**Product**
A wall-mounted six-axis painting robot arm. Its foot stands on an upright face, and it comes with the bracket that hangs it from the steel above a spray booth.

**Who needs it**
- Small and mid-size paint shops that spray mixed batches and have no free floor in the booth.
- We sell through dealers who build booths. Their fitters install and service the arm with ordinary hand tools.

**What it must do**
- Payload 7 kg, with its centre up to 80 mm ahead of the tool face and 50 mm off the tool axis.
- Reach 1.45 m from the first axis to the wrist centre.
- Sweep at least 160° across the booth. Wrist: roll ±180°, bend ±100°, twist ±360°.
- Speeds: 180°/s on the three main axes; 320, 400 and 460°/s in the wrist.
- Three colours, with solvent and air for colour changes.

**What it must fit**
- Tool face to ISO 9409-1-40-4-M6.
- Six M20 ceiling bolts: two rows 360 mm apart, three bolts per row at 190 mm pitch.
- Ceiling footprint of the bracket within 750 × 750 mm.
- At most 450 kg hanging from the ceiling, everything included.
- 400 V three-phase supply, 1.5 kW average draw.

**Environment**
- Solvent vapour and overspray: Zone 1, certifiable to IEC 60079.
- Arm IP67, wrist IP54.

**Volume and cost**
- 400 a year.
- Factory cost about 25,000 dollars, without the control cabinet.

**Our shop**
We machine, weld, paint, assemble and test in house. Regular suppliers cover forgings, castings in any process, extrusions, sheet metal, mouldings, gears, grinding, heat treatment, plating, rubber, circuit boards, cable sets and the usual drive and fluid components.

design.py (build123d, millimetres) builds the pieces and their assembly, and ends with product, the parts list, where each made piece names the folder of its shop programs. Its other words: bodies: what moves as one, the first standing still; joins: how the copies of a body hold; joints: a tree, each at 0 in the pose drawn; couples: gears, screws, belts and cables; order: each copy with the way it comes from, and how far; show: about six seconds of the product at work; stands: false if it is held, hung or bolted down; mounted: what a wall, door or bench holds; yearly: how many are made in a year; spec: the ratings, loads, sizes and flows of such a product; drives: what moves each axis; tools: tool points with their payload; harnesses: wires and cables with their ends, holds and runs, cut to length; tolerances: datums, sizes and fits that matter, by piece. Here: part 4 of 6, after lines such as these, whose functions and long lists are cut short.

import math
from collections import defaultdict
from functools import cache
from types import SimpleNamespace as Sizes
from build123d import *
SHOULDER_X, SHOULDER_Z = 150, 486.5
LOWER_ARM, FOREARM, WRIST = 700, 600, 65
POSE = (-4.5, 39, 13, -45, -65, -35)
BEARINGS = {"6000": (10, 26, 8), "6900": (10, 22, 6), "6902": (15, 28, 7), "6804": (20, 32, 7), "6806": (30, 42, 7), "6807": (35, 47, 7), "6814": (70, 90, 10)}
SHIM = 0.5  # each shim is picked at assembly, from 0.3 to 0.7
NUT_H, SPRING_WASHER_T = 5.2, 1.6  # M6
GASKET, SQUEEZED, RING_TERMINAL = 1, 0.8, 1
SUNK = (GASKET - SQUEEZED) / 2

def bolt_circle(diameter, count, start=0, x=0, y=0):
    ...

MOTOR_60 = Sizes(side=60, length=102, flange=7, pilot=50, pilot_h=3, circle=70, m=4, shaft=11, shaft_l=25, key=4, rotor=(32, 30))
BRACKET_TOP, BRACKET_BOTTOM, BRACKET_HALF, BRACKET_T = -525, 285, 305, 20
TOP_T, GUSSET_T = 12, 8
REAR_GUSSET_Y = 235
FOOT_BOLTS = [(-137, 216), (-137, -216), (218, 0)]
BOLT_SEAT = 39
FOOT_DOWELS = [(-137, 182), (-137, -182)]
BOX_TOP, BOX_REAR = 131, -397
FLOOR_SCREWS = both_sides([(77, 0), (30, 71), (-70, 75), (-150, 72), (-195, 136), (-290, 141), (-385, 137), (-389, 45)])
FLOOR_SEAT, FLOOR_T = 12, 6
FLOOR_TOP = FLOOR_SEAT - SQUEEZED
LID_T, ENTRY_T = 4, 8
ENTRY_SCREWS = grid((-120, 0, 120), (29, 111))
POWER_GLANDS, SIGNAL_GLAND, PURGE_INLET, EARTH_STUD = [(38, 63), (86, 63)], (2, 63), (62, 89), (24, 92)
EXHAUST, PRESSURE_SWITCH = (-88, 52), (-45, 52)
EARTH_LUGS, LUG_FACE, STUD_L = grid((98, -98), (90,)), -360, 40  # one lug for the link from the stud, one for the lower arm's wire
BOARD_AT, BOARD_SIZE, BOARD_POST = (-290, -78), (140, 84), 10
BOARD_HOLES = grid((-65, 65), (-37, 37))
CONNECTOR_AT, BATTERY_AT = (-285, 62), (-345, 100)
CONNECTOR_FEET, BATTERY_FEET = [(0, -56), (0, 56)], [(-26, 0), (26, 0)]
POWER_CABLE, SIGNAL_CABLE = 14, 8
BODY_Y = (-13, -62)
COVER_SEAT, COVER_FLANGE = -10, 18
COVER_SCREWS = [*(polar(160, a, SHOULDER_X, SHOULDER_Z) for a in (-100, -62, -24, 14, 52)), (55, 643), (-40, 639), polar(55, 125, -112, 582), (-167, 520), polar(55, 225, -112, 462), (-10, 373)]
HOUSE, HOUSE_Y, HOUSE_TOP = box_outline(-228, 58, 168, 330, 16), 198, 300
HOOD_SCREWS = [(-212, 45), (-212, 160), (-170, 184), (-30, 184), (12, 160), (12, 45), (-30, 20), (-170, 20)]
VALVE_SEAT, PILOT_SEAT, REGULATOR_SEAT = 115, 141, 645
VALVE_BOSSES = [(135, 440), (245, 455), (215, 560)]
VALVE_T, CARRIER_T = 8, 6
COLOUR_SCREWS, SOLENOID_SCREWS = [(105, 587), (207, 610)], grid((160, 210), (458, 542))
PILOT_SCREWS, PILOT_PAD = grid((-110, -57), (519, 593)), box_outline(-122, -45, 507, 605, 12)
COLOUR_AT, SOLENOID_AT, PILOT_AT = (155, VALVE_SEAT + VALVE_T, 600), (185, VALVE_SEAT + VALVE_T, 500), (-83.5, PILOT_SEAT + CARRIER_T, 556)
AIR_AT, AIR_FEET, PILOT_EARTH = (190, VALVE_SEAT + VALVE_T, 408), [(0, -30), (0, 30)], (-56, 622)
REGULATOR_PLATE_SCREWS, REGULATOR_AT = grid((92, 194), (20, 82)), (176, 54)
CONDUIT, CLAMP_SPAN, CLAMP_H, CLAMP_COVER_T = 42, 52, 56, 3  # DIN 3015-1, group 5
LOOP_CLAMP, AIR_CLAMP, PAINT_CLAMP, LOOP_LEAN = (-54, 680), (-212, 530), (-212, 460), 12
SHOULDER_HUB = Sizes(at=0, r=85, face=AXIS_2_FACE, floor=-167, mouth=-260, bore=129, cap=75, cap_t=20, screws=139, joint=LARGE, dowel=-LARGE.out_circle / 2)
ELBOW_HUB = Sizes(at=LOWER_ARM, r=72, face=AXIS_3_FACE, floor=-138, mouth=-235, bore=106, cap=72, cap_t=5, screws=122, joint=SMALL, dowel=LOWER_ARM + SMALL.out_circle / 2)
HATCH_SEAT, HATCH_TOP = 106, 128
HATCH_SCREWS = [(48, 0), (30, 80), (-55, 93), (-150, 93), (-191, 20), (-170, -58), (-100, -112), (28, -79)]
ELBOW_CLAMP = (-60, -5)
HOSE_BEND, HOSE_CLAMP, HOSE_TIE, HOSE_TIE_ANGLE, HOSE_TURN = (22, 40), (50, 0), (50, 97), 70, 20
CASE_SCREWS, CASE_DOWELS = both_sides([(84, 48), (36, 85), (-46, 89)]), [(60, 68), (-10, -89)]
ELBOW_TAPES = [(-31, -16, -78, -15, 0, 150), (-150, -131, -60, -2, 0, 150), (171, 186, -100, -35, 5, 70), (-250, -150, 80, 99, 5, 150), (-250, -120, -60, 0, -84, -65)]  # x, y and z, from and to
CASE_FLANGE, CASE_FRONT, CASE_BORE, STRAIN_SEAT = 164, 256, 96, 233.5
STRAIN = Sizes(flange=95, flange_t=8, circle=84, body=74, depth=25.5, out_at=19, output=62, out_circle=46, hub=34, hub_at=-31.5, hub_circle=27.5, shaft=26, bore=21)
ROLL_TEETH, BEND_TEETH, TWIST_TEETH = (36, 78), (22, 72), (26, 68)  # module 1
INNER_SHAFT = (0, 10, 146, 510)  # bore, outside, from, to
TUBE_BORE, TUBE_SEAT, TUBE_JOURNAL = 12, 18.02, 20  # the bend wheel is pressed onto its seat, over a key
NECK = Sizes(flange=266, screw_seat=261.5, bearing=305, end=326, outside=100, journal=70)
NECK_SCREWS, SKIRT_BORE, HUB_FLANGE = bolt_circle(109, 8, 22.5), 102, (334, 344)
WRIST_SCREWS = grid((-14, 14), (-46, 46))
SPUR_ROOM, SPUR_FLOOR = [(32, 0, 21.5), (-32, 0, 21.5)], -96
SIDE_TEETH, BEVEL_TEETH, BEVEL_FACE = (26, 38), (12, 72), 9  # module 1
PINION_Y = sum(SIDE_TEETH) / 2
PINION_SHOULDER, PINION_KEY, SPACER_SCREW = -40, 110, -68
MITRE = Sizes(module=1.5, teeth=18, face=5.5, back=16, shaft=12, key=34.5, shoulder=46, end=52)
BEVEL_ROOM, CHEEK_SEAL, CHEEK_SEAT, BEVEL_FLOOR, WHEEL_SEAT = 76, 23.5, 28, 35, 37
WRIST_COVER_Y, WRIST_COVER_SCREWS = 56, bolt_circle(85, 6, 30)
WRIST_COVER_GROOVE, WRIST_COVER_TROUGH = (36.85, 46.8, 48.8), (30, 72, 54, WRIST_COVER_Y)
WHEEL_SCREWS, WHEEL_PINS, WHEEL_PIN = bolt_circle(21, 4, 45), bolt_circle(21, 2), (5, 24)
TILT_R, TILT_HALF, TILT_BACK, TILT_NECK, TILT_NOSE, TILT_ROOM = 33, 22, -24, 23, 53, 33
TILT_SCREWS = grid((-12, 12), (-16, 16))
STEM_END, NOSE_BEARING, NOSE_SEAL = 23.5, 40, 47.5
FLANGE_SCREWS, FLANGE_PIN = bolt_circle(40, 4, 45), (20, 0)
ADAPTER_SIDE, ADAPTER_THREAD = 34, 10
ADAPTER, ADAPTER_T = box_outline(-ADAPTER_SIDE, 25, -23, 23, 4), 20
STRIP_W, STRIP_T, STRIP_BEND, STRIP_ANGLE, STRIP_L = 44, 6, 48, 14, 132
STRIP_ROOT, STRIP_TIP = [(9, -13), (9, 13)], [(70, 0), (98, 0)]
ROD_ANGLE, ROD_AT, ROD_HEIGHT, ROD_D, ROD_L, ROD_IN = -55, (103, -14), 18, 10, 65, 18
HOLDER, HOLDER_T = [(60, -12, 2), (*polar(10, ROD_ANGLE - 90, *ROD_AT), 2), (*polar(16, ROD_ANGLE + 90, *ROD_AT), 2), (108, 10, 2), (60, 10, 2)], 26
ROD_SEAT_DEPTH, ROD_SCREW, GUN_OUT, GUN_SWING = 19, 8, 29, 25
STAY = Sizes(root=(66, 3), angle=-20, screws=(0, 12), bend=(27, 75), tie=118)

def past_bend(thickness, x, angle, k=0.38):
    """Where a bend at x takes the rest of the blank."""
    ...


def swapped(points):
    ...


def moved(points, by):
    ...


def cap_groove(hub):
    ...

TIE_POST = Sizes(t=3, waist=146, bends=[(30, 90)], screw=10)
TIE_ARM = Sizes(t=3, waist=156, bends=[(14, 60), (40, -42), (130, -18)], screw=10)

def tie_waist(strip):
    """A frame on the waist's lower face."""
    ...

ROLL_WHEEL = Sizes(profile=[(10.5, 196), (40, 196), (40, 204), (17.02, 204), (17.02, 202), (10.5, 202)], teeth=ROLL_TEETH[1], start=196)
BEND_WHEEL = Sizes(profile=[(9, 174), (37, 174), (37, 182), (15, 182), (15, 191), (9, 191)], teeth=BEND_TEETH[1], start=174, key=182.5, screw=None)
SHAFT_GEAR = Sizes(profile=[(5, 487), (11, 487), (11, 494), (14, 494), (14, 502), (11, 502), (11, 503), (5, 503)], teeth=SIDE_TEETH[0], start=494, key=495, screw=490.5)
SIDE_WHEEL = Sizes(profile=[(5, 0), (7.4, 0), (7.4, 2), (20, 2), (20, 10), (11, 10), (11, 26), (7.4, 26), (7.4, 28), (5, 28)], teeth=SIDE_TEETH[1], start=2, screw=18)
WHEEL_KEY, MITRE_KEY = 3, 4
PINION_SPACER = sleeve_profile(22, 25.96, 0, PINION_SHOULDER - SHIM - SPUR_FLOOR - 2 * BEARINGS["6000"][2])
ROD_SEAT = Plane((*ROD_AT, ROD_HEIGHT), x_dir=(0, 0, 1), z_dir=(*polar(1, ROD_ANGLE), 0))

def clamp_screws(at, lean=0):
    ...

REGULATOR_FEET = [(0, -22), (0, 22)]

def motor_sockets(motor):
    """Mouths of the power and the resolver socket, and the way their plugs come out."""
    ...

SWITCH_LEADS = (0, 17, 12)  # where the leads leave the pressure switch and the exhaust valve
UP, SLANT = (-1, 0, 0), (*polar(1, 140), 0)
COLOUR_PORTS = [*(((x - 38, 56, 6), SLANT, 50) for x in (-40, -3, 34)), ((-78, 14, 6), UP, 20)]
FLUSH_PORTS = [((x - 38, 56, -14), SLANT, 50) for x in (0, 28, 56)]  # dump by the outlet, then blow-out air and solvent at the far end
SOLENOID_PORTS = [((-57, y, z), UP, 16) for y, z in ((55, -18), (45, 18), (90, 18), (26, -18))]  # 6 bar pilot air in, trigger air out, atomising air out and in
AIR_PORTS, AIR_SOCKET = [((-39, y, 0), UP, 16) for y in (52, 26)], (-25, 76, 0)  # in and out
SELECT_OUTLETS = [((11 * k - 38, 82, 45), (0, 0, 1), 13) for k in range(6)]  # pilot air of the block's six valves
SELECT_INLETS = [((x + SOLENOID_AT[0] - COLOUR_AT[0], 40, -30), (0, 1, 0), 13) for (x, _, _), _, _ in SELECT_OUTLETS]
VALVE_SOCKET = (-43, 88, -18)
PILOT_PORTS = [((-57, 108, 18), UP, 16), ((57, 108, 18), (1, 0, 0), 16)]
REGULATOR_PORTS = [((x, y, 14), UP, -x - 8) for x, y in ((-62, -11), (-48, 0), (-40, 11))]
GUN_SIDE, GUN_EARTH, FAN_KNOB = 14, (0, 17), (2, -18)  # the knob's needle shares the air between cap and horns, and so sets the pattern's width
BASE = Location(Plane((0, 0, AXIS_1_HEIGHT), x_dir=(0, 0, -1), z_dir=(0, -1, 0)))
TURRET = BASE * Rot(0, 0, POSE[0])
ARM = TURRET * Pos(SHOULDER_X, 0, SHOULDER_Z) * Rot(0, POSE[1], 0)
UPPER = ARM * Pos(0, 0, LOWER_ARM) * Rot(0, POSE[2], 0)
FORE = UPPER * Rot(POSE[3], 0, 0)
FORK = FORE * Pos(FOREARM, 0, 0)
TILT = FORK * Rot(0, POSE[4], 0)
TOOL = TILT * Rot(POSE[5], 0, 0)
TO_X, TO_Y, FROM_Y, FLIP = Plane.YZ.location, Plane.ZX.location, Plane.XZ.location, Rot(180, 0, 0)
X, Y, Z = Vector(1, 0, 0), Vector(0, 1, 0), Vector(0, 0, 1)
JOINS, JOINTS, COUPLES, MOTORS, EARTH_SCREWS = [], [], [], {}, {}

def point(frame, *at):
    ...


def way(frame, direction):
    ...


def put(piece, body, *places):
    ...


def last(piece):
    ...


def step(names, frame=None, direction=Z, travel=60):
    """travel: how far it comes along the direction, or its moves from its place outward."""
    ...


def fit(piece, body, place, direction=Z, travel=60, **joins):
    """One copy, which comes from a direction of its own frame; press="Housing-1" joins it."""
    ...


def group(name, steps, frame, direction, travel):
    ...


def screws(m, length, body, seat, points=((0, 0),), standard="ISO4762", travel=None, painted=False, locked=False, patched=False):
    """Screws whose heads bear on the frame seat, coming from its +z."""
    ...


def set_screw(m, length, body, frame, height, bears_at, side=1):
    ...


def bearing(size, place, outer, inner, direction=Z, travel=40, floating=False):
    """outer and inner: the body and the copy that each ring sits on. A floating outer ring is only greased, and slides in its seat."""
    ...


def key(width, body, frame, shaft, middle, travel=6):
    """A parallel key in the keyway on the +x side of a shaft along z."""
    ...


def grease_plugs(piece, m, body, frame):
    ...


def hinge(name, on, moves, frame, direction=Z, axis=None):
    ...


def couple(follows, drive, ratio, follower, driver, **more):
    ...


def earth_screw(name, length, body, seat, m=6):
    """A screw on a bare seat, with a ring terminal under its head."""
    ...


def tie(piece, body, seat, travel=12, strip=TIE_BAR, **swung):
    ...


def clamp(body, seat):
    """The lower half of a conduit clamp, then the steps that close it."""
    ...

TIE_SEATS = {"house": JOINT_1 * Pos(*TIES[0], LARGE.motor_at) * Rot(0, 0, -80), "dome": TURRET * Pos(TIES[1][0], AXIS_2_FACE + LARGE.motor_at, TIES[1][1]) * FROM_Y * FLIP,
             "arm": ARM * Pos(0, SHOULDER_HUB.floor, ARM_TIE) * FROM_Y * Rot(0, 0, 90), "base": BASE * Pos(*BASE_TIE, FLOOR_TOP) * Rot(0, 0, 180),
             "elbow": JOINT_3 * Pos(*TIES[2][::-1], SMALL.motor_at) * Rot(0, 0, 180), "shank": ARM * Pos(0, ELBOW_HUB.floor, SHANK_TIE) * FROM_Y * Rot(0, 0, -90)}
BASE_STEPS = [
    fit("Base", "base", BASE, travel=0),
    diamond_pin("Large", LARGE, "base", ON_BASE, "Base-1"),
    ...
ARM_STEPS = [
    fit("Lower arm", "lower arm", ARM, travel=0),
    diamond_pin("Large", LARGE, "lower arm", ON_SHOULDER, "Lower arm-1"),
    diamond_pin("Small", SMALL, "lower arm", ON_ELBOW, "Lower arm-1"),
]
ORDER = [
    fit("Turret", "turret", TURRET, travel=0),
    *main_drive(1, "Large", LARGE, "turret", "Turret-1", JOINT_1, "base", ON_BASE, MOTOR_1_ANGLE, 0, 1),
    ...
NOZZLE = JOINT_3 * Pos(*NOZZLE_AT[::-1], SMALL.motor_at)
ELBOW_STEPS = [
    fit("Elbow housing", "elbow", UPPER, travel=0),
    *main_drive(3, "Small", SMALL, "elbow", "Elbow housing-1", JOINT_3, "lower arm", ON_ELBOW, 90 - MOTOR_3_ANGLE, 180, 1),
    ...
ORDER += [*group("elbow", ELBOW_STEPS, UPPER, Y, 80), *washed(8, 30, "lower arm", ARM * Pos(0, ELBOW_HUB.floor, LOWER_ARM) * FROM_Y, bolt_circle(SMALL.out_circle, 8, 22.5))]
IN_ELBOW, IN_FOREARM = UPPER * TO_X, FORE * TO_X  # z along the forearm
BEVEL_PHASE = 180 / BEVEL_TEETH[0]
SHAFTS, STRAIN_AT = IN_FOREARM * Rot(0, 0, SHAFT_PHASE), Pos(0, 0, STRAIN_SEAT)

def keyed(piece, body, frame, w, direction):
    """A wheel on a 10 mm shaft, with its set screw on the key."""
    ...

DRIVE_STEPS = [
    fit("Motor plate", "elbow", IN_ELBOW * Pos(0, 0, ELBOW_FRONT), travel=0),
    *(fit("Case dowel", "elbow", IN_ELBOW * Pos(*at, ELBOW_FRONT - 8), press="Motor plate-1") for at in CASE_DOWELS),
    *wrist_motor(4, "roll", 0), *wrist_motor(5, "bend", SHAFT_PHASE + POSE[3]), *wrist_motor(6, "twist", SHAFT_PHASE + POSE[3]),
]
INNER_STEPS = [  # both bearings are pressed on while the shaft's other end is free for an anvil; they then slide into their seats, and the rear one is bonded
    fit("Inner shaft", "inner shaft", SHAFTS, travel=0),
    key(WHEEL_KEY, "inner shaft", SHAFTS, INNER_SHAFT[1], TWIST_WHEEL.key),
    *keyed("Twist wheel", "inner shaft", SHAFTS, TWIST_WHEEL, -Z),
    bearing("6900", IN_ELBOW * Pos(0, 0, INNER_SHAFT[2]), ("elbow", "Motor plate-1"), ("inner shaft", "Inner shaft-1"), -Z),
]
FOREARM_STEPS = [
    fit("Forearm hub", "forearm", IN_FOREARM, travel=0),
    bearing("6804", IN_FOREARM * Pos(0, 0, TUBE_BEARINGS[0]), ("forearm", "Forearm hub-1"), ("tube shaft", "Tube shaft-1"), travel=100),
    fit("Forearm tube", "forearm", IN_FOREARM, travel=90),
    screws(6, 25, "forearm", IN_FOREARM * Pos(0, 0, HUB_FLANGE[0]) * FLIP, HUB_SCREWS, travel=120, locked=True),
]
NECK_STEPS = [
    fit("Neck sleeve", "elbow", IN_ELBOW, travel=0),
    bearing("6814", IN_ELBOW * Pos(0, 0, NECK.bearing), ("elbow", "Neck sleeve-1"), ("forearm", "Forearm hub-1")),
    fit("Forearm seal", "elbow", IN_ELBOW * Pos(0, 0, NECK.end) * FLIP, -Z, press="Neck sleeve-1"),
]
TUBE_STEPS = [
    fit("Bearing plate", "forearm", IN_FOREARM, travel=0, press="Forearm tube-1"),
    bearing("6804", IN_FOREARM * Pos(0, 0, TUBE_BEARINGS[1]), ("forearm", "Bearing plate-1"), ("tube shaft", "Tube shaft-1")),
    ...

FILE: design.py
CASE_STEPS = [
    fit("Gear case", "elbow", UPPER, travel=0),
    step(put("Strain wave case", "elbow", IN_ELBOW * STRAIN_AT) + put("Strain wave output", "forearm", IN_FOREARM * STRAIN_AT) + put("Strain wave input", "input 4", IN_ELBOW * STRAIN_AT), UPPER, X, 80),
    screws(3, 16, "elbow", IN_ELBOW * STRAIN_AT * Pos(0, 0, STRAIN.flange_t), bolt_circle(STRAIN.circle, 12)),
    fit("Roll wheel", "input 4", IN_ELBOW, -Z),
    screws(3, 10, "input 4", IN_ELBOW * Pos(0, 0, ROLL_WHEEL.start) * FLIP, bolt_circle(STRAIN.hub_circle, 6), locked=True),
    *group("neck", NECK_STEPS, UPPER, X, 30),
    screws(4, 16, "elbow", IN_ELBOW * Pos(0, 0, NECK.screw_seat), NECK_SCREWS, locked=True),
    *group("forearm", FOREARM_STEPS, UPPER, X, 90),
    screws(4, 16, "forearm", IN_FOREARM * Pos(0, 0, 263), bolt_circle(STRAIN.out_circle, 8), locked=True),
    *group("tube shaft", TUBE_STEPS, UPPER, X, 320),
    key(WHEEL_KEY, "tube shaft", SHAFTS, TUBE_SEAT, BEND_WHEEL.key, [(0, 0, 5), (0, -50, 0)]),
    fit("Bend wheel", "tube shaft", SHAFTS, -Z, press="Tube shaft-1"),
    *group("inner shaft", INNER_STEPS, UPPER, -X, 370),
    key(WHEEL_KEY, "inner shaft", SHAFTS, INNER_SHAFT[1], SHAFT_GEAR.key),
    *keyed("Shaft gear", "inner shaft", SHAFTS, SHAFT_GEAR, Z),
    bearing("6900", FORK * TO_X * Pos(0, 0, SPUR_FLOOR), ("forearm", "Wrist body-1"), ("inner shaft", "Inner shaft-1"), floating=True),
]
ORDER += [
    *group("wrist motors", DRIVE_STEPS, UPPER, X, 120),
    *group("gear case", CASE_STEPS, UPPER, X, 370),
    screws(6, 35, "elbow", IN_ELBOW * Pos(0, 0, CASE_FLANGE), CASE_SCREWS, painted=True),
    *grease_plugs("Gear case", 10, "elbow", UPPER),
]

# ---------------------------------------------------------------- wrist
IN_FORK, IN_TILT, IN_TOOL = FORK * TO_X, TILT * TO_X, TOOL * TO_X
CROSS = TILT * Rot(0, POSE[5] + 180 / MITRE.teeth, 0) * FROM_Y


def pinion_shaft(side, body):
    line = IN_FORK * Rot(0, 0, 90 - 90 * side) * Pos(PINION_Y, 0)
    spun = line * Rot(0, 0, BEVEL_PHASE)
    wheel = spun * Pos(0, 0, SPUR_FLOOR - 28) if side > 0 else spun * Pos(0, 0, SPUR_FLOOR) * FLIP
    steps = [fit("Bevel pinion", body, spun * FLIP, travel=0)]
    seats, width = (("forearm", "Wrist body-1"), (body, last("Bevel pinion"))), BEARINGS["6000"][2]
    steps += [bearing("6000", line * Pos(0, 0, PINION_SHOULDER - SHIM - width), *seats, -Z, 90), fit("Pinion spacer", "forearm", line * Pos(0, 0, SPUR_FLOOR + width), -Z, 90),
              bearing("6000", line * Pos(0, 0, SPUR_FLOOR), *seats, -Z), key(WHEEL_KEY, body, spun * FLIP, 10, PINION_KEY), *keyed("Side wheel", body, wheel, SIDE_WHEEL, -Z * side)]
    hinge(body, "forearm", body, line * Pos(0, 0, SPACER_SCREW))
    return [fit("Pinion shim", "forearm", line * Pos(0, 0, PINION_SHOULDER - SHIM), -Z, 100), *group(body, steps, FORK, -X, 110), set_screw(4, 8, "forearm", line, SPACER_SCREW, PINION_SPACER[1][0])]


def cover_bearing(frame, cover, shaft):
    """Pressed onto its journal by the inner ring; the cover's bonded seat later slides over the outer ring."""
    return bearing("6900", frame * Pos(0, 0, MITRE.shoulder), ("forearm", cover), shaft)


def wrist_cover(name, frame):
    """Its shim takes the end play out of the bearings on this side."""
    steps = [fit("Wrist cover", "forearm", frame, travel=0)]
    steps += [fit("Wrist O-ring", "forearm", frame * Pos(0, 0, sum(WRIST_COVER_GROOVE[1:]) / 2), -Z, 10), fit("Cover shim", "forearm", frame * Pos(0, 0, MITRE.end), -Z, 20)]
    return [*group(name, steps, frame, Z, 30), screws(3, 12, "forearm", frame * Pos(0, 0, WRIST_COVER_Y), WRIST_COVER_SCREWS, "ISO10642", painted=True)]


def bevel_wheel(body, frame, turn, length):
    return [fit("Wheel shim", body, frame * Pos(0, 0, WHEEL_SEAT - SHIM), Z, 30), fit("Bevel wheel", body, frame * Pos(0, 0, PINION_Y) * Rot(0, 0, turn)),
            screws(4, length, body, frame * Pos(0, 0, PINION_Y + 9), WHEEL_SCREWS, locked=True)]


def sealed_bearing(place):
    """Its two contact seals close the mitre gears' room round the cross shaft."""
    fitted = bearing("6806", place, ("tilt", "Tilt housing-1"), ("cross shaft", "Cross shaft-1"))
    lips = put("Bearing 6806 seal", "tilt", place, place * Pos(0, 0, BEARINGS["6806"][2]) * FLIP)
    JOINS.extend([lip, "Bearing 6806 outer-1", "press"] for lip in lips)
    return {**fitted, "put": fitted["put"] + lips}


TRUNNION, BEND_CHEEK, TWIST_CHEEK = TILT * TO_Y, FORK * FLIP * FROM_Y, FORK * FROM_Y
FLANGE_STEPS = [  # pressed together on the bench; the bearing then slides into its bonded seat, while a split spacer behind the flange pushes the seal home
    fit("Tool flange", "flange", IN_TOOL, travel=0),
    fit("Adapter dowel", "flange", IN_TOOL * Pos(*FLANGE_PIN, WRIST - 6), press="Tool flange-1"),
    fit("Flange seal", "tilt", IN_TILT * Pos(0, 0, NOSE_SEAL + 5) * FLIP, press="Tilt housing-1"),
    bearing("6804", IN_TILT * Pos(0, 0, NOSE_BEARING), ("tilt", "Tilt housing-1"), ("flange", "Tool flange-1"), -Z),
]
TILT_STEPS = [
    fit("Tilt housing", "tilt", TILT, travel=0),
    fit("Nose shim", "tilt", IN_TILT * Pos(0, 0, STEM_END - SHIM), -Z),
    *group("flange gear", [fit("Mitre gear", "flange", IN_TOOL, travel=0), bearing("6902", IN_TILT * Pos(0, 0, MITRE.back), ("tilt", "Tilt housing-1"), ("flange", "Mitre gear-1")),
                           fit("Stem shim", "flange", IN_TOOL * Pos(0, 0, STEM_END - SHIM), Z, 40), key(MITRE_KEY, "flange", IN_TOOL, MITRE.shaft, MITRE.key)], TILT, -X, 90),
    *group("tool flange", FLANGE_STEPS, TILT, X, 60),
    fit("Gear washer", "flange", IN_TOOL * Pos(0, 0, MITRE.end + 0.5), Z, 20),
    screws(6, 12, "flange", IN_TOOL * Pos(0, 0, MITRE.end + 3.5), standard="ISO7380", locked=True),
    fit("Tilt lid", "tilt", IN_TILT * Pos(0, 0, TILT_BACK - 2), -Z),
    screws(3, 8, "tilt", IN_TILT * Pos(0, 0, TILT_BACK - 2) * FLIP, TILT_SCREWS),
    *grease_plugs("Tilt housing", 8, "tilt", TILT),
    sealed_bearing(CROSS * Pos(0, 0, TILT_HALF - BEARINGS["6806"][2])),
]
CROSS_STEPS = [  # the gear goes in on its shaft, through the bearing of the tilt housing
    fit("Cross shaft", "cross shaft", CROSS, travel=0),
    bearing("6807", CROSS * Pos(0, 0, CHEEK_SEAT), ("forearm", "Wrist body-1"), ("cross shaft", "Cross shaft-1"), -Z),
    *group("cross gear", [fit("Mitre gear", "cross shaft", CROSS, travel=0, glue="Cross shaft-1"), fit("Mitre shim", "cross shaft", CROSS * Pos(0, 0, MITRE.back), Z, 40),
                          key(MITRE_KEY, "cross shaft", CROSS, MITRE.shaft, MITRE.key)], CROSS, -Z, 50),
]
WRIST_STEPS = [
    fit("Wrist body", "forearm", FORK, travel=0),
    *(fit("Cheek seal", "forearm", FORK * side * Pos(0, 0, CHEEK_SEAL), press="Wrist body-1") for side in (TO_Y, FROM_Y)),
    *pinion_shaft(1, "bend pinion shaft"), *pinion_shaft(-1, "twist pinion shaft"),
    *grease_plugs("Wrist body", 8, "forearm", FORK),
]
ORDER += [
    *group("wrist", WRIST_STEPS, FORK, X, 60),
    screws(6, 60, "forearm", IN_FORK * Pos(0, 0, -77), WRIST_SCREWS, travel=200),
    *group("tilt", TILT_STEPS, FORK, X, 90),
    *group("trunnion", [fit("Trunnion", "tilt", TRUNNION, travel=0), bearing("6807", TRUNNION * Pos(0, 0, CHEEK_SEAT), ("forearm", "Wrist body-1"), ("tilt", "Trunnion-1"), -Z)], TRUNNION, Z, 50),
    *bevel_wheel("tilt", TRUNNION, 90, 25),
    *(fit("Wheel pin", "tilt", TRUNNION * Pos(*at, PINION_Y + 9), Z, 30, press="Trunnion-1") for at in WHEEL_PINS),
    cover_bearing(BEND_CHEEK, "Wrist cover-1", ("tilt", "Trunnion-1")),  # an anvil backs the trunnion through the other cheek, which is still open
    *wrist_cover("bend cover", BEND_CHEEK),
    # The cross shaft gets its wheel and its outer bearing on the bench, where the mitre gear's head stands on the anvil
    *group("cross shaft", [*CROSS_STEPS, *bevel_wheel("cross shaft", CROSS, 0, 12), cover_bearing(TWIST_CHEEK, "Wrist cover-2", ("cross shaft", "Mitre gear-2"))], CROSS, Z, 60),
    *wrist_cover("twist cover", TWIST_CHEEK),
]

hinge("input 4", "elbow", "input 4", IN_ELBOW * STRAIN_AT)
hinge("inner shaft", "elbow", "inner shaft", IN_FOREARM * Pos(0, 0, 330))
hinge("tube shaft", "elbow", "tube shaft", IN_FOREARM * Pos(0, 0, 330))
hinge("cross shaft", "tilt", "cross shaft", TILT * Pos(0, -20, 0), Y)
BEVEL_RATIO, SIDE_RATIO, BEND_RATIO, TWIST_RATIO = (large / small for small, large in (BEVEL_TEETH, SIDE_TEETH, BEND_TEETH, TWIST_TEETH))
couple("input 4", "axis 4", -50, "Strain wave input-1", "Strain wave output-1", unit=True)
couple("rotor 4", "input 4", -ROLL_TEETH[1] / ROLL_TEETH[0], "Roll pinion-1", "Roll wheel-1")
# The wrist is coupled: both shafts also turn 1 to 1 with axis 4
couple("bend pinion shaft", "axis 5", BEVEL_RATIO, "Bevel pinion-1", "Bevel wheel-1")
couple("tube shaft", "bend pinion shaft", -SIDE_RATIO, "Tube shaft-1", "Side wheel-1")
couple("rotor 5", "tube shaft", -BEND_RATIO, "Bend pinion-1", "Bend wheel-1")
couple("cross shaft", "axis 6", 1, "Mitre gear-2", "Mitre gear-1")
couple("twist pinion shaft", "cross shaft", -BEVEL_RATIO, "Bevel pinion-2", "Bevel wheel-2")
couple("inner shaft", "twist pinion shaft", -SIDE_RATIO, "Shaft gear-1", "Side wheel-2")
couple("rotor 6", "inner shaft", -TWIST_RATIO, "Twist pinion-1", "Twist wheel-1")

# ---------------------------------------------------------------- connector box and covers
FLOOR, ENTRY = BASE * Pos(0, 0, FLOOR_TOP), BASE * Pos(BOX_REAR - SQUEEZED - ENTRY_T, 0, 0) * TO_X
BOARD, LUGS = FLOOR * Pos(*BOARD_AT, BOARD_POST), {name: BASE * TO_X * Pos(*at, LUG_FACE) * FLIP for name, at in zip(("link lug", "arm lug"), EARTH_LUGS)}
STUD_FACES = {"outside": ENTRY * Pos(*EARTH_STUD) * FLIP, "inside": ENTRY * Pos(*EARTH_STUD, ENTRY_T)}


def stud_terminal(name):
    """One nut locks the earth stud to the plate. The ring lies on it, under a spring washer and a nut of its own."""
    ring = STUD_FACES[name] * Pos(0, 0, NUT_H + RING_TERMINAL)
    return [fit(piece, "base", place, Z, 20) for piece, place in (("Earth nut", STUD_FACES[name]), ("Spring washer", ring), ("Earth nut", ring * Pos(0, 0, SPRING_WASHER_T)))]


FLOOR_STEPS = [  # nylon patches and thread lock seal the threads that go through the plate, the standoffs' too
    fit("Floor plate", "base", FLOOR * Pos(0, 0, -FLOOR_T), travel=0),
    *(fit("Board standoff", "base", FLOOR * Pos(*at), Z, 15) for at in moved(BOARD_HOLES, BOARD_AT)),
    fit("Measurement board", "base", BOARD),
    screws(3, 8, "base", BOARD * Pos(0, 0, 1.6), BOARD_HOLES),
    fit("Connector block", "base", FLOOR * Pos(*CONNECTOR_AT)),
    fit("Battery", "base", FLOOR * Pos(*BATTERY_AT)),
    screws(4, 8, "base", FLOOR * Pos(0, 0, 4), moved(CONNECTOR_FEET, CONNECTOR_AT) + moved(BATTERY_FEET, BATTERY_AT), patched=True),
    *tie("Tie bar", "base", TIE_SEATS["base"]),
    fit("Floor gasket", "base", FLOOR * Pos(0, 0, -SUNK), Z, 80),
]
ENTRY_STEPS = [
    fit("Entry plate", "base", ENTRY, travel=0),
    *(fit("Power gland", "base", ENTRY * Pos(*at) * FLIP, Z, 20) for at in POWER_GLANDS),
    fit("Signal gland", "base", ENTRY * Pos(*SIGNAL_GLAND) * FLIP, Z, 20),
    fit("Purge inlet", "base", ENTRY * Pos(*PURGE_INLET) * FLIP, Z, 20),
    fit("Exhaust valve", "base", ENTRY * Pos(*EXHAUST) * FLIP, Z, 20),
    fit("Pressure switch", "base", ENTRY * Pos(*PRESSURE_SWITCH) * FLIP, Z, 20),
    fit("Earth stud", "base", ENTRY * Pos(*EARTH_STUD, (ENTRY_T + STUD_L) / 2), Z, 30),
    *stud_terminal("outside"), *stud_terminal("inside"),
]
ORDER += [
    *(earth_screw(name, 10, "base", lug) for name, lug in LUGS.items()),
    *group("floor", FLOOR_STEPS, BASE, -Z, 90),
    screws(6, 16, "base", FLOOR * Pos(0, 0, -FLOOR_T) * FLIP, FLOOR_SCREWS, "ISO7380"),
    fit("Entry gasket", "base", ENTRY * Pos(0, 0, ENTRY_T - SUNK), -Z, 20),
    *group("entry", ENTRY_STEPS, BASE, -X, 60),
    screws(6, 16, "base", ENTRY * Rot(0, 180, 0), ENTRY_SCREWS, "ISO7380", painted=True),
    fit("Hood gasket", "turret", TURRET * Pos(0, 0, HOUSE_TOP - SUNK), travel=[(0, 0, 70), (0, 220, 0)]),
    fit("Motor hood", "turret", TURRET, travel=[(0, 0, 54.5), (0, 220, 0)]),
    screws(6, 20, "turret", TURRET * Pos(0, 0, HOUSE_TOP + SQUEEZED + 10), HOOD_SCREWS, travel=[(0, 0, 80), (0, 260, 0)], painted=True),
    fit("Cover gasket", "turret", TURRET * Pos(0, COVER_SEAT + GASKET - SUNK, 0) * FROM_Y, travel=[(0, 0, -20), (0, 12, 0), (0, 0, -200)]),
    fit("Turret cover", "turret", TURRET, travel=[(0, 20, 0), (0, 0, 12), (0, 200, 0)]),
    screws(6, 20, "turret", TURRET * Pos(0, COVER_SEAT + SQUEEZED + 10, 0) * TO_Y, swapped(COVER_SCREWS), painted=True),
    fit("Warning plate", "turret", TURRET * Pos(0, BODY_Y[1] - 2, 0) * FROM_Y, glue="Turret-1"),
    fit("Elbow gasket", "elbow", UPPER * Pos(0, HATCH_SEAT + GASKET - SUNK, 0) * FROM_Y, -Z),
    fit("Elbow cover", "elbow", UPPER, Y),
    screws(6, 20, "elbow", UPPER * Pos(0, HATCH_SEAT + SQUEEZED + 10, 0) * TO_Y, swapped(HATCH_SCREWS), painted=True),
]
for cap, hub, standard in (("Shoulder cap", SHOULDER_HUB, "ISO4762"), ("Elbow cap", ELBOW_HUB, "ISO10642")):
    mouth = ARM * Pos(0, hub.mouth, hub.at) * FROM_Y * Rot(0, 0, 90)
    ORDER += [*group(cap, [fit(cap, "lower arm", mouth, travel=0), fit(cap + " O-ring", "lower arm", mouth * Pos(0, 0, sum(cap_groove(hub)[1:]) / 2), -Z, 10)], mouth, Z, 30),
              screws(4, 12, "lower arm", mouth * Pos(0, 0, 5), bolt_circle(hub.screws, 3), standard, painted=True)]

# ---------------------------------------------------------------- bracket: fillet welds, MAG
BRACKET_STEPS = [
    fit("Bracket top", "base", BASE * Pos(BRACKET_TOP - TOP_T, 0, 0) * TO_X, travel=0),
    fit("Bracket face", "base", BASE * Pos(0, 0, -BRACKET_T), X, weld="Bracket top-1"),
    *(fit("Rear gusset", "base", BASE * Pos(0, y + GUSSET_T / 2, 0) * FROM_Y, -Y, 600, weld="Bracket face-1") for y in (-REAR_GUSSET_Y, REAR_GUSSET_Y)),
    *(fit("Front gusset", "base", BASE * Pos(0, y, 0) * FROM_Y, Y, 200, weld="Bracket face-1") for y in (GUSSET_T - BRACKET_HALF, BRACKET_HALF)),
]
JOINS += [[f"{gusset}-{k}", "Bracket top-1", "weld"] for gusset in ("Rear gusset", "Front gusset") for k in (1, 2)]
ORDER += [
    *(fit("Foot dowel", "base", BASE * Pos(*at, -14), -Z, press="Base-1") for at in FOOT_DOWELS),
    *group("bracket", BRACKET_STEPS, BASE, -Z, 200),
    *(fit("Washer M16", "base", BASE * Pos(*at, BOLT_SEAT)) for at in FOOT_BOLTS),
    *(screws(16, 60, "base", BASE * Pos(0, 0, BOLT_SEAT + 3), [(x, y)], travel=[(0, 0, 75), (0, y / 2, 0) if y else (x / 2, 0, 0)]) for x, y in FOOT_BOLTS),
]

# ---------------------------------------------------------------- paint equipment
def on_cover(y, at=(0, 0)):
    """A seat on the turret cover that looks along +y, its x along the turret's."""
    return TURRET * Pos(at[0], y, at[1]) * FROM_Y * FLIP


STRIP = TOOL * Location(Plane((WRIST + 1, -ADAPTER_SIDE - STRIP_T, 0), x_dir=X, z_dir=Y))
CRANK = STRIP * past_bend(STRIP_T, STRIP_BEND, STRIP_ANGLE)
HOSE_SEAT = UPPER * Pos(ELBOW_CLAMP[0], HATCH_TOP + 6, ELBOW_CLAMP[1]) * FROM_Y * FLIP * Rot(0, 0, HOSE_TURN)
HOSE_SLOPE = HOSE_SEAT * past_bend(CARRIER_T, *HOSE_BEND) * Pos(0, 0, CARRIER_T)
STAY_SEAT = CRANK * Pos(*STAY.root, STRIP_T + HOLDER_T) * Rot(0, 0, STAY.angle)
TAPES = [f"Elbow tape {k + 1}" for k in range(len(ELBOW_TAPES))]
ROD = CRANK * Pos(0, 0, STRIP_T) * ROD_SEAT.location
GUN = ROD * Rot(0, 0, -GUN_SWING) * Location(Plane((0, 0, GUN_OUT), x_dir=Z, z_dir=-Y))
REGULATOR = TURRET * Pos(*REGULATOR_AT, REGULATOR_SEAT + CARRIER_T)
CLAMP_SEATS = {"loop": on_cover(PILOT_SEAT, LOOP_CLAMP) * FLIP * Rot(0, 0, LOOP_LEAN), "air": on_cover(PILOT_SEAT, AIR_CLAMP) * FLIP, "paint": on_cover(PILOT_SEAT + CARRIER_T, PAINT_CLAMP),
               "elbow": HOSE_SLOPE * Pos(*HOSE_CLAMP)}
CLAMPS = {name: clamp("elbow" if name == "elbow" else "turret", seat) for name, seat in CLAMP_SEATS.items()}

ORDER += [
    fit("Valve plate", "turret", TURRET * Pos(0, VALVE_SEAT + VALVE_T, 0) * FROM_Y, -Z),
    screws(6, 16, "turret", TURRET * Pos(0, VALVE_SEAT + VALVE_T, 0) * TO_Y, swapped(VALVE_BOSSES)),
    fit("Colour valves", "turret", TURRET * Pos(*COLOUR_AT), Y),
    screws(6, 35, "turret", TURRET * Pos(0, COLOUR_AT[1] + 28, 0) * TO_Y, swapped(COLOUR_SCREWS)),
    fit("Solenoid box", "turret", TURRET * Pos(*SOLENOID_AT), Y),
    screws(6, 12, "turret", TURRET * Pos(0, SOLENOID_AT[1] + 4, 0) * TO_Y, swapped(SOLENOID_SCREWS), locked=True),
    fit("Air regulator", "turret", TURRET * Pos(*AIR_AT), Y),
    screws(6, 12, "turret", TURRET * Pos(*AIR_AT) * Pos(0, 4, 0) * TO_Y, swapped(AIR_FEET), locked=True),
    fit("Pilot plate", "turret", TURRET * Pos(0, PILOT_SEAT + CARRIER_T, 0) * FROM_Y, -Z),
    earth_screw("pilot plate", 8, "turret", on_cover(PILOT_SEAT + CARRIER_T, PILOT_EARTH)),
    fit("Pilot box", "turret", TURRET * Pos(*PILOT_AT), Y),
    screws(6, 20, "turret", TURRET * Pos(0, PILOT_AT[1] + 4, 0) * TO_Y, swapped(PILOT_SCREWS)),
    fit("Pressure gauge", "turret", TURRET * Pos(*PILOT_AT) * Pos(0, 122, 0) * TO_Y),
    fit("Regulator plate", "turret", TURRET * Pos(0, 0, REGULATOR_SEAT)),
    screws(4, 14, "turret", TURRET * Pos(0, 0, REGULATOR_SEAT + CARRIER_T), REGULATOR_PLATE_SCREWS),
    fit("Paint regulator", "turret", REGULATOR),
    screws(4, 14, "turret", REGULATOR * Pos(0, 0, 8.5), REGULATOR_FEET),
    fit("Gun adapter", "flange", IN_TOOL * Pos(0, 0, WRIST)),
    screws(6, 20, "flange", IN_TOOL * Pos(0, 0, WRIST + ADAPTER_T - 9), FLANGE_SCREWS),
    fit("Gun bracket", "flange", STRIP, -Z),
    screws(6, 14, "flange", STRIP * FLIP, STRIP_ROOT, locked=True),
    fit("Gun holder", "flange", CRANK * Pos(0, 0, STRIP_T), X),
    screws(6, 14, "flange", CRANK * FLIP, STRIP_TIP, locked=True),
    fit("Gun rod", "flange", ROD * Pos(0, 0, -ROD_IN)),
    set_screw(6, 8, "flange", ROD * Rot(0, 0, -90), -ROD_SCREW, ROD_D / 2),
    fit("Spray gun", "flange", GUN, X),
    screws(6, 8, "flange", GUN * Pos(0, ROD_D / 2 + 8, 0) * TO_Y, standard="ISO4026", locked=True),
    earth_screw("gun", 6, "flange", GUN * Pos(0, -GUN_SIDE, 0) * FROM_Y * Pos(*GUN_EARTH), m=4),
    fit("Hose stay", "flange", STAY_SEAT),
    screws(4, 10, "flange", STAY_SEAT * Pos(0, 0, CARRIER_T), [(along, 0) for along in STAY.screws], locked=True),
    fit("Hose bracket", "elbow", HOSE_SEAT),
    screws(6, 16, "elbow", HOSE_SEAT * Pos(0, 0, CARRIER_T), clamp_screws((0, 0), -HOSE_TURN), "ISO7380", locked=True),
    *(lower for lower, _ in CLAMPS.values()),
    *(s for _, closing in CLAMPS.values() for s in closing),
    {"put": put("Forearm strap", "forearm", FORE), "in_place": "tied"},
    {"put": put("Arm wrap", "lower arm", ARM) + put("Elbow wrap", "elbow", UPPER) + put("Forearm wrap", "forearm", FORE), "in_place": "wound"},
    {"put": put("Arm tape", "lower arm", ARM) + [name for tape in TAPES for name in put(tape, "elbow", UPPER)], "in_place": "wound"},
]
JOINS += [["Forearm strap-1", "Forearm tube-1", "tie"], ["Arm wrap-1", "Lower arm-1", "glue"], ["Elbow wrap-1", "Elbow cover-1", "glue"]]
JOINS += [["Forearm wrap-1", "Forearm tube-1", "glue"], ["Arm tape-1", "Arm wrap-1", "glue"], *([f"{tape}-1", "Elbow wrap-1", "glue"] for tape in TAPES)]

# ================================================================ wiring
# The controller stands in a cabinet of its own, with the fuses and the drives' overload trips, and feeds these through the floor cables:
#   drive outputs, 400 V three-phase: motors 1 and 2 (5 A, AWG18), 3 (2.2 A) and 4 to 6 (0.9 A, AWG22), with their earths, by screened cables to the connector block
#   brake outputs, 24 V: 0.8 A each for axes 1 and 2, 0.4 A for the others, by the same block; the cabinet's stop chain cuts drives and brakes together
#   thermistor relays: one loop of PTCs for the turret's two motors and one for the elbow's four; a hot winding or an open loop breaks the stop chain
#   24 V, 0.1 A: the measurement board, which makes 9 V and 3.3 V, excites and reads the six resolvers, and keeps the turn counts on a 7.2 V battery
#   valve outputs, 24 V, 20 mA each through intrinsic safety barriers: trigger, atomising air, three colours, solvent, blow-out air and dump, by a cable in the air conduit
#   set point of the atomising air, 4 to 20 mA through a barrier: by a cable of its own in that conduit
#   earth: 6 mm2 to the stud on the entry plate and on to the base; the motors' earths take turret and elbow, 2.5 mm2 from a lug of the base the lower arm, and a wire beside the hoses the gun
#   purge air: by a tube to the elbow, back through the arm and out at the exhaust valve
#   purge inputs, through intrinsic safety barriers: the flow switch times the purge before anything is switched on, and the pressure switch cuts all supplies when pressure is lost
def socket(on, by, frame, at, out, row=None, **more):
    return {"on": on, "by": by, "at": point(frame, *at), "out": way(frame, out), **({"row": way(frame, row)} if row else {}), **more}


def earthed(name, out):
    return socket(*EARTH_SCREWS[name], (0, 0, 0), out, Z)


def open_end(frame, at, out, body):
    return {"by": "open", "at": point(frame, *at), "out": way(frame, out), "body": body}


def hold(frame, at, along, **how):
    return {"at": point(frame, *at), "along": way(frame, along), **how}


def led(frame, *points):
    return [point(frame, *at) for at in points]


def motor_ends(n):
    servo, frame, motor = MOTORS[n]
    (power, resolver), out = motor_sockets(motor)
    row, when = (X, {"after": "@gear case"}) if motor is MOTOR_60 else (Y, {})
    return {f"motor {n}": socket(servo[0], "Mini-Fit 2x4", frame, power, out, row, keyed="branch length and marker", **when),
            f"resolver {n}": socket(servo[0], "Micro-Fit 2x4", frame, resolver, out, row, keyed="branch length and marker", **when),
            f"board {n}": {"board": "Measurement board-1", "ref": f"J{n}", "keyed": "branch length and marker"}}


def motor_cores(n):
    """Net, wire and current on pins 1 to 6 of a motor's power plug."""
    size, amps, brake = ("AWG18", 5, 0.8) if n < 3 else ("AWG22", 2.2 if n == 3 else 0.9, 0.4)
    return [*((f"{phase}{n}", f"{size} flex 600 V {colour}", amps) for phase, colour in zip("UVW", ("brown", "black", "grey"))), ("PE", f"{size} flex 600 V green-yellow", 0),
            (f"BRAKE{n}", "AWG24 flex 600 V red", brake), (f"BRAKE{n}_0V", "AWG24 flex 600 V blue", brake)]


def thermistor_loop(k, motors):
    """The windings' PTCs, on pins 7 and 8 of each power plug, in series between the last two contacts of block k."""
    pins = [f"block {k}.19", *(f"motor {n}.{pin}" for n in motors for pin in (7, 8)), f"block {k}.20"]
    nets = [PTC_NETS[k][0], *(f"PTC{a}_{b}" for a, b in zip(motors, motors[1:])), PTC_NETS[k][1]]
    return [[net, start, end, *PTC_WIRE] for net, start, end in zip(nets, pins[::2], pins[1::2])]


def floor_cores(k):
    return [*(core for n in (1, 2, 3) for core in motor_cores(n + 3 * k)), *((net, *PTC_WIRE) for net in PTC_NETS[k])]


def resolver_nets(n):
    """The pins of a resolver's plug: each twisted pair lies on two facing pins, and the screen's drain wire on pin 4."""
    return ("EXC", f"SIN{n}", f"COS{n}", "GND", "MID", f"SINR{n}", f"COSR{n}")


def block_socket(k, side):
    return socket("Connector block-1", "Mini-Fit 2x10", FLOOR * Pos(*CONNECTOR_AT), (14 * side, 48 * k - 24, 52), X * side, Y, keyed="polarised A and B")


def harness(name, ends, runs, holds=None, wires=(), cables=(), **more):
    return {"name": name, "ends": ends, "holds": holds or {}, "runs": runs, "wires": list(wires), "cables": list(cables), **more}


def hose(start, end, colour, d=6, material="PU"):
    """Air runs in PU, paint and solvent in PFA."""
    return {"kind": f"{colour} {material} hose", "d": d, "from": start, "to": end}


def cores(nets, amps):
    return [[net, str(pin), str(pin), colour, amps] for pin, (net, colour) in enumerate(zip(nets, CORE_COLOURS), 1)]


AXES = range(1, 7)
PTC_NETS, PTC_WIRE = [(f"PTC_{room}", f"PTC_{room}_RETURN") for room in ("TURRET", "ELBOW")], ("AWG24 flex 600 V white", 0.01)
WAIST, CLAMP_BORE, ARM_BUNDLE = (41, 0, 29), (0, 0, CLAMP_H / 2), 20
CORE_COLOURS = ("red", "yellow", "green", "black", "blue", "white", "brown", "grey", "violet")
ARM_HARNESS = harness(
    "Arm",
    {**{name: end for n in AXES for name, end in motor_ends(n).items()}, "block 0": block_socket(0, 1), "block 1": block_socket(1, 1),
     "purge in": socket("Purge inlet-1", "fitting", ENTRY, (*PURGE_INLET, 8), Z), "purge out": socket("Purge nozzle-1", "fitting", NOZZLE, (0, 0, 24), Z),
     "base earth": earthed("arm lug", -Y), "arm earth": earthed("arm", -X)},
    [["block 0", 140, "base"], ["block 1", 165, *led(BASE, (-225, 62, 52)), "base"], ["purge in", 305, *led(BASE, (-290, 45, 90), (-225, 8, 55)), "base"],
     ["base earth", 330, *led(BASE, (-358, -70, 122), (-330, -25, 118), (-250, 8, 95), (-212, 0, 52)), "base"],
     *([f"board {n}", 205 + 15 * n, *led(BASE, (-196 - 20 * n, -92, 72 + 4 * n), (-215 - 9 * n, -40, 62 + 4 * n), (-200, -8, 42)), "base"] for n in AXES),
     {"via": ["base", 490, *led(BASE, (-60, 0, 35), (-8, 0, 66), (0, 0, 110), (0, 0, 190), (-22, 6, 245), (-90, 18, 240)), "house"], "cover": "braid"},
     {"via": ["house", 205, *led(TURRET, (-183, 12, 250), (-178, 62, 285), (-175, 85, 325)), "motor 1"], "cover": "ties"},
     ["house", 240, *led(TURRET, (-190, 18, 240), (-188, 80, 265), (-184, 110, 315)), "resolver 1"],
     {"via": ["house", 350, *led(TURRET, (-178, -22, 250), (-168, -37, 300), (-140, -37, 400), (-125, -25, 450)), "fork"], "cover": "braid"},
     ["fork", 140, *led(TURRET, (-108, 60, 505), (-85, 98, 495)), "motor 2"], ["fork", 150, *led(TURRET, (-112, 60, 505), (-88, 98, 490)), "resolver 2"],
     {"via": ["fork", 280, *led(TURRET, (-90, 35, 555), (-20, 15, 582)), "dome"], "cover": "braid"},
     {"via": ["dome", 585, *led(TURRET, (180, 2, 572), (225, 35, 530), (195, 55, 490), (153, 15, SHOULDER_Z), (SHOULDER_X, -50, SHOULDER_Z)), *led(ARM, (0, -145, 0), (0, -192, 20)), "arm"], "cover": "braid"},
     {"via": ["arm", 456, *led(ARM, (0, -200, 300)), "shank"], "cover": "braid"},
     {"via": ["shank", 448, *led(ARM, (0, -211, 650), (0, -200, 690), (0, -165, LOWER_ARM), (0, -50, LOWER_ARM)), "elbow"], "cover": "braid"},
     ["arm", 152, *led(ARM, (14, -214, 45), (18, -210, -5)), "arm earth"],
     ["elbow", 165, *led(UPPER, (-20, 112, 14), (-40, 100, 55), (-60, 76, 60)), "motor 3"], ["elbow", 175, *led(UPPER, (-24, 114, 12), (-55, 104, 55), (-84, 76, 60)), "resolver 3"],
     *(["elbow", 165, *led(UPPER, (-12, 113, 22 * side), (-20, 92, 50 * side), (2, 72, 32 * side)), f"{plug} 4"] for plug, side in (("motor", 1), ("resolver", -1))),
     *({"via": ["elbow", length, *led(UPPER, (-10, 113, 26 * side), (-14, 80, 66 * side), (-6, 12, 66 * side)), f"{plug} {n}"], **cover}
       for n, side in ((5, 1), (6, -1)) for plug, length, cover in (("motor", 230 + 12 * side, {"cover": "ties"}), ("resolver", 230 - 12 * side, {}))),
     ["elbow", 190, *led(UPPER, (-18, 114, 14), (-42, 85, 38), (-56, 25, 50)), "purge out"]],
    {"base": hold(TIE_SEATS["base"], WAIST, X, tie="Tie bar-3"), "house": hold(TIE_SEATS["house"], (42, 22, 29), Y, tie="Tie hook-1"), "fork": hold(TURRET, (-115, 12, 490), (0.15, 0.7, 0.7)),
     "dome": hold(TIE_SEATS["dome"], WAIST, X, tie="Tie bar-1"), "arm": hold(TIE_SEATS["arm"], WAIST, X, tie="Tie bar-2"),
     "shank": hold(TIE_SEATS["shank"] * tie_waist(TIE_ARM), (0, 0, TIE_ARM.t + ARM_BUNDLE / 2), X, tie="Tie arm-1"),
     "elbow": hold(TIE_SEATS["elbow"] * tie_waist(TIE_POST), (0, 0, -ARM_BUNDLE / 2), X, tie="Tie post-1")},
    [*([net, f"block {(n - 1) // 3}.{(n - 1) % 3 * 6 + pin}", f"motor {n}.{pin}", wire, amps] for n in AXES for pin, (net, wire, amps) in enumerate(motor_cores(n), 1)),
     *thermistor_loop(0, (1, 2)), *thermistor_loop(1, (3, 4, 5, 6)), ["PE", "base earth.1", "arm earth.1", "2.5 mm2 flex green-yellow", 0]],
    [*({"kind": "3x2x0.08 screened twisted-pair PTFE torsion robot cable", "d": 3.5, "from": f"board {n}", "to": f"resolver {n}", "cores": cores(resolver_nets(n), 0.02)} for n in AXES),
     hose("purge in", "purge out", "blue")],
    after="@elbow")

BATTERY_LEADS = harness("Battery leads", {"unit": socket("Battery-1", "lead", FLOOR * Pos(*BATTERY_AT), (0, -10, 12), -Y, X, pitch=3), "board": {"board": "Measurement board-1", "ref": "J8"}},
                        [{"via": ["unit", 150, *led(BASE, (-342, 30, 24), (-336, -30, 45)), "board"], "cover": "twisted"}],
                        wires=[["BAT", "unit.1", "board.1", "AWG24 red", 0.05], ["GND", "unit.2", "board.2", "AWG24 black", 0.05]], after="Battery-1")

EARTH_LINK = harness("Earth link", {"stud": socket("Earth stud-1", "ring M6", STUD_FACES["inside"], (0, 0, NUT_H), -X, Z), "lug": earthed("link lug", -Y)},
                     [["stud", 200, *led(BASE, (-378, -8, 96), (-350, 5, 112), (-350, 60, 120)), "lug"]], wires=[["PE", "stud.1", "lug.1", "2.5 mm2 flex green-yellow", 0]], after="@floor")

CEILING_RUN = [(-462, 118, 70), (-474, 190, 100), (-478, 270, 142)]
FLOOR_HARNESSES = [
    harness(name, {"robot": end, "cabinet": open_end(BASE, (-540, 375 + 16 * k, 160 + 8 * k), (0.5, -0.87, 0), "base")},
            [["robot", *lengths, *led(BASE, *((x - lift, y - 2 * lift, z + 6 * k) for x, y, z in CEILING_RUN)), "cabinet"]],
            {"gland": hold(ENTRY, (*gland[1], -7), Z, by=gland[0])} if gland else None, **contents, after="@floor")
    for k, (name, end, gland, lift, lengths, contents) in enumerate([
        ("Signal cable", {"board": "Measurement board-1", "ref": "J7", "fitted_in_place": True}, ("Signal gland-1", SIGNAL_GLAND), 22, [285, *led(BASE, (-335, -56, 104), (-290, -46, 118), (-264, -22, 90), (-300, 0, 60)), "gland", 500],
         {"cables": [{"kind": "2x2x0.34 screened twisted-pair cable", "d": SIGNAL_CABLE, "from": "robot", "to": "cabinet", "cores": cores(("+24V", "BUS_A", "GND", "BUS_B"), 0.1)}]}),
        *((f"Power cable {side + 1}", {**block_socket(side, -1), "fitted_in_place": True}, (f"Power gland-{side + 1}", POWER_GLANDS[side]), 12 - 16 * side, [103, "gland", 485 - 35 * side],
           {"cables": [{"kind": "grey 20x0.75 screened cable 600 V", "d": POWER_CABLE, "from": "robot", "to": "cabinet",
                        "cores": [[net, str(pin), str(pin), wire.split()[-1], amps] for pin, (net, wire, amps) in enumerate(floor_cores(side), 1)]}]})
          for side in (0, 1)),
        ("Earth lead", socket("Earth stud-1", "ring M6", ENTRY, (*EARTH_STUD, -NUT_H), (0.5, 0.87, 0), -Z), None, -30, [450], {"wires": [["PE", "robot.1", "cabinet.1", "6 mm2 green-yellow", 0]]}),
        ("Purge supply", socket("Purge inlet-1", "fitting", ENTRY, (*PURGE_INLET, -22), -Z), None, 4, [490], {"cables": [hose("robot", "cabinet", "grey", 12)]})])]

PURGE_SIGNALS = harness(  # intrinsically safe, and so blue and apart from the other cables
    "Purge signals",
    {"flow": socket("Exhaust valve-1", "lead", ENTRY * Pos(*EXHAUST) * FLIP, SWITCH_LEADS, Y, X, pitch=2), "pressure": socket("Pressure switch-1", "lead", ENTRY * Pos(*PRESSURE_SWITCH) * FLIP, SWITCH_LEADS, Y, X, pitch=2),
     "cabinet": open_end(BASE, (-540, 352, 152), (0.5, -0.87, 0), "base")},
    [["flow", 110, *led(BASE, (-428, -65, 14)), "fork"], ["pressure", 70, "fork"], {"via": ["fork", 430, *led(BASE, (-490, 130, 25), (-508, 230, 110), (-510, 295, 150)), "cabinet"], "cover": "blue sleeve"}],
    {"fork": hold(BASE, (-436, 5, 12), (-0.3, 1, 0))},
    [[f"{end.upper()}{pin}", f"{end}.{pin}", f"cabinet.{2 * k + pin}", "0.5 mm2 flex blue", 0.01] for k, end in enumerate(("flow", "pressure")) for pin in (1, 2)])


def port(on, frame, ports, k):
    return socket(on, "fitting", frame, *ports[k][:2])


def clamped(name):
    return hold(CLAMP_SEATS[name], CLAMP_BORE, X, by=CLAMPS[name][1][0]["put"][0])


COLOURS, SOLENOIDS, PILOT, AIR = (TURRET * Pos(*at) for at in (COLOUR_AT, SOLENOID_AT, PILOT_AT, AIR_AT))
FLUSH_LINES, DROP = ("dump", "blow-out", "solvent"), (0.85, -0.3, 0.45)
HOSE_HARNESSES = [
    # Both supply conduits hang from the ceiling in a loop that takes the whole swing of axis 1
    harness("Air supply", {"booth": open_end(BASE, (BRACKET_TOP - TOP_T, 600, 80), DROP, "base"), "pilot": port("Pilot box-1", PILOT, PILOT_PORTS, 0),
                           "valves": port("Solenoid box-1", SOLENOIDS, SOLENOID_PORTS, 0), "coils": socket("Solenoid box-1", "M12 12", SOLENOIDS, VALVE_SOCKET, UP),
                           "regulator": port("Air regulator-1", AIR, AIR_PORTS, 0), "set point": socket("Air regulator-1", "M12 4", AIR, AIR_SOCKET, UP)},
            [{"via": ["booth", 1540, *led(BASE, (-240, 480, 300), (-190, 430, 590), (-350, 310, 690), (-385, 160, 570)), "clamp"], "cover": "conduit 32"},
             ["clamp", 400, *led(TURRET, (-176, 122, 510), (-178, 150, 440), (-200, 230, 500), (-180, 253, 570)), "pilot"],
             ["clamp", 430, *led(TURRET, (-172, 120, 500), (-150, 160, 440), (0, 178, 470)), "valves"],
             ["clamp", 430, *led(TURRET, (-170, 120, 492), (-150, 168, 425), (0, 205, 455)), "coils"],
             ["clamp", 475, *led(TURRET, (-170, 112, 490), (-140, 140, 410), (0, 172, 402)), "regulator"],
             ["clamp", 470, *led(TURRET, (-172, 108, 485), (-145, 140, 395), (0, 196, 398)), "set point"]],
            {"clamp": clamped("air")},
            cables=[hose("booth", "pilot", "black", 4), hose("booth", "valves", "blue", 8), hose("booth", "regulator", "blue", 8),
                    {"kind": "blue 2x0.25 screened robot cable", "d": 4.5, "from": "booth", "to": "set point", "cores": [["AIR_SET", "10", "1", "brown", 0.02], ["AIR_SET_RETURN", "11", "3", "blue", 0.02]]},
                    {"kind": "blue 9x0.14 robot cable", "d": 5.5, "from": "booth", "to": "coils",
                     "cores": cores(("TRIGGER", "ATOMISE", "COLOUR1", "COLOUR2", "COLOUR3", "DUMP", "BLOW", "SOLVENT", "VALVE_0V"), 0.06)}]),
    # The atomising air has a supply of its own, and reaches its valve at the 2 to 3 bar that the program sets
    harness("Atomising air", {"regulator": port("Air regulator-1", AIR, AIR_PORTS, 1), "valve": port("Solenoid box-1", SOLENOIDS, SOLENOID_PORTS, 3)},
            [["regulator", 150, *led(TURRET, (84, 152, 445)), "valve"]], cables=[hose("regulator", "valve", "blue", 8)]),
    *(harness(f"Colour pilot {k + 1}", {"box": port("Solenoid box-1", SOLENOIDS, SELECT_OUTLETS, k), "valve": port("Colour valves-1", COLOURS, SELECT_INLETS, k)},
              [["box", 56, "valve"]], cables=[hose("box", "valve", "black", 4)]) for k in range(len(SELECT_OUTLETS))),
    # Between colours, solvent and air flush the block into the dump line, and then regulator, hose and gun through the nozzle
    harness("Paint supply", {"booth": open_end(BASE, (BRACKET_TOP - TOP_T, 660, 20), DROP, "base"), **{f"colour {k}": port("Colour valves-1", COLOURS, COLOUR_PORTS, k) for k in range(3)},
                             **{name: port("Colour valves-1", COLOURS, FLUSH_PORTS, k) for k, name in enumerate(FLUSH_LINES)}},
            [{"via": ["booth", 1540, *led(BASE, (-210, 560, 220), (-150, 500, 500), (-330, 380, 580), (-362, 230, 490)), "clamp"], "cover": "conduit 32"},
             *(["clamp", 350 + 35 * k, *led(TURRET, (-70, 180 + 9 * k, 485), (20 + 25 * k, 208 + 9 * k, 575)), f"colour {k}"] for k in range(3)),
             *(["clamp", 395 + 32 * k, *led(TURRET, (-110, 170 + 14 * k, 450), (45 + 20 * k, 212 + 8 * k, 556)), name] for k, name in enumerate(FLUSH_LINES))],
            {"clamp": clamped("paint")},
            cables=[*(hose("booth", f"colour {k}", colour, 8, "PFA") for k, colour in enumerate(("black", "orange", "blue"))), *(hose("booth", name, "grey", 6, "PFA") for name in FLUSH_LINES)]),
    harness("Pilot air", {"box": port("Pilot box-1", PILOT, PILOT_PORTS, 1), "regulator": port("Paint regulator-1", REGULATOR, REGULATOR_PORTS, 0)},
            [["box", 390, *led(TURRET, (15, 235, 610), (0, 150, 650), (-15, 85, 655), (25, 45, 660)), "regulator"]], cables=[hose("box", "regulator", "blue", 8)]),
    harness("Paint link", {"valves": port("Colour valves-1", COLOURS, COLOUR_PORTS, 3), "regulator": port("Paint regulator-1", REGULATOR, REGULATOR_PORTS, 2)},
            [["valves", 210, *led(TURRET, (42, 140, 630), (48, 100, 663), (90, 68, 663)), "regulator"]], cables=[hose("valves", "regulator", "grey", 6, "PFA")]),
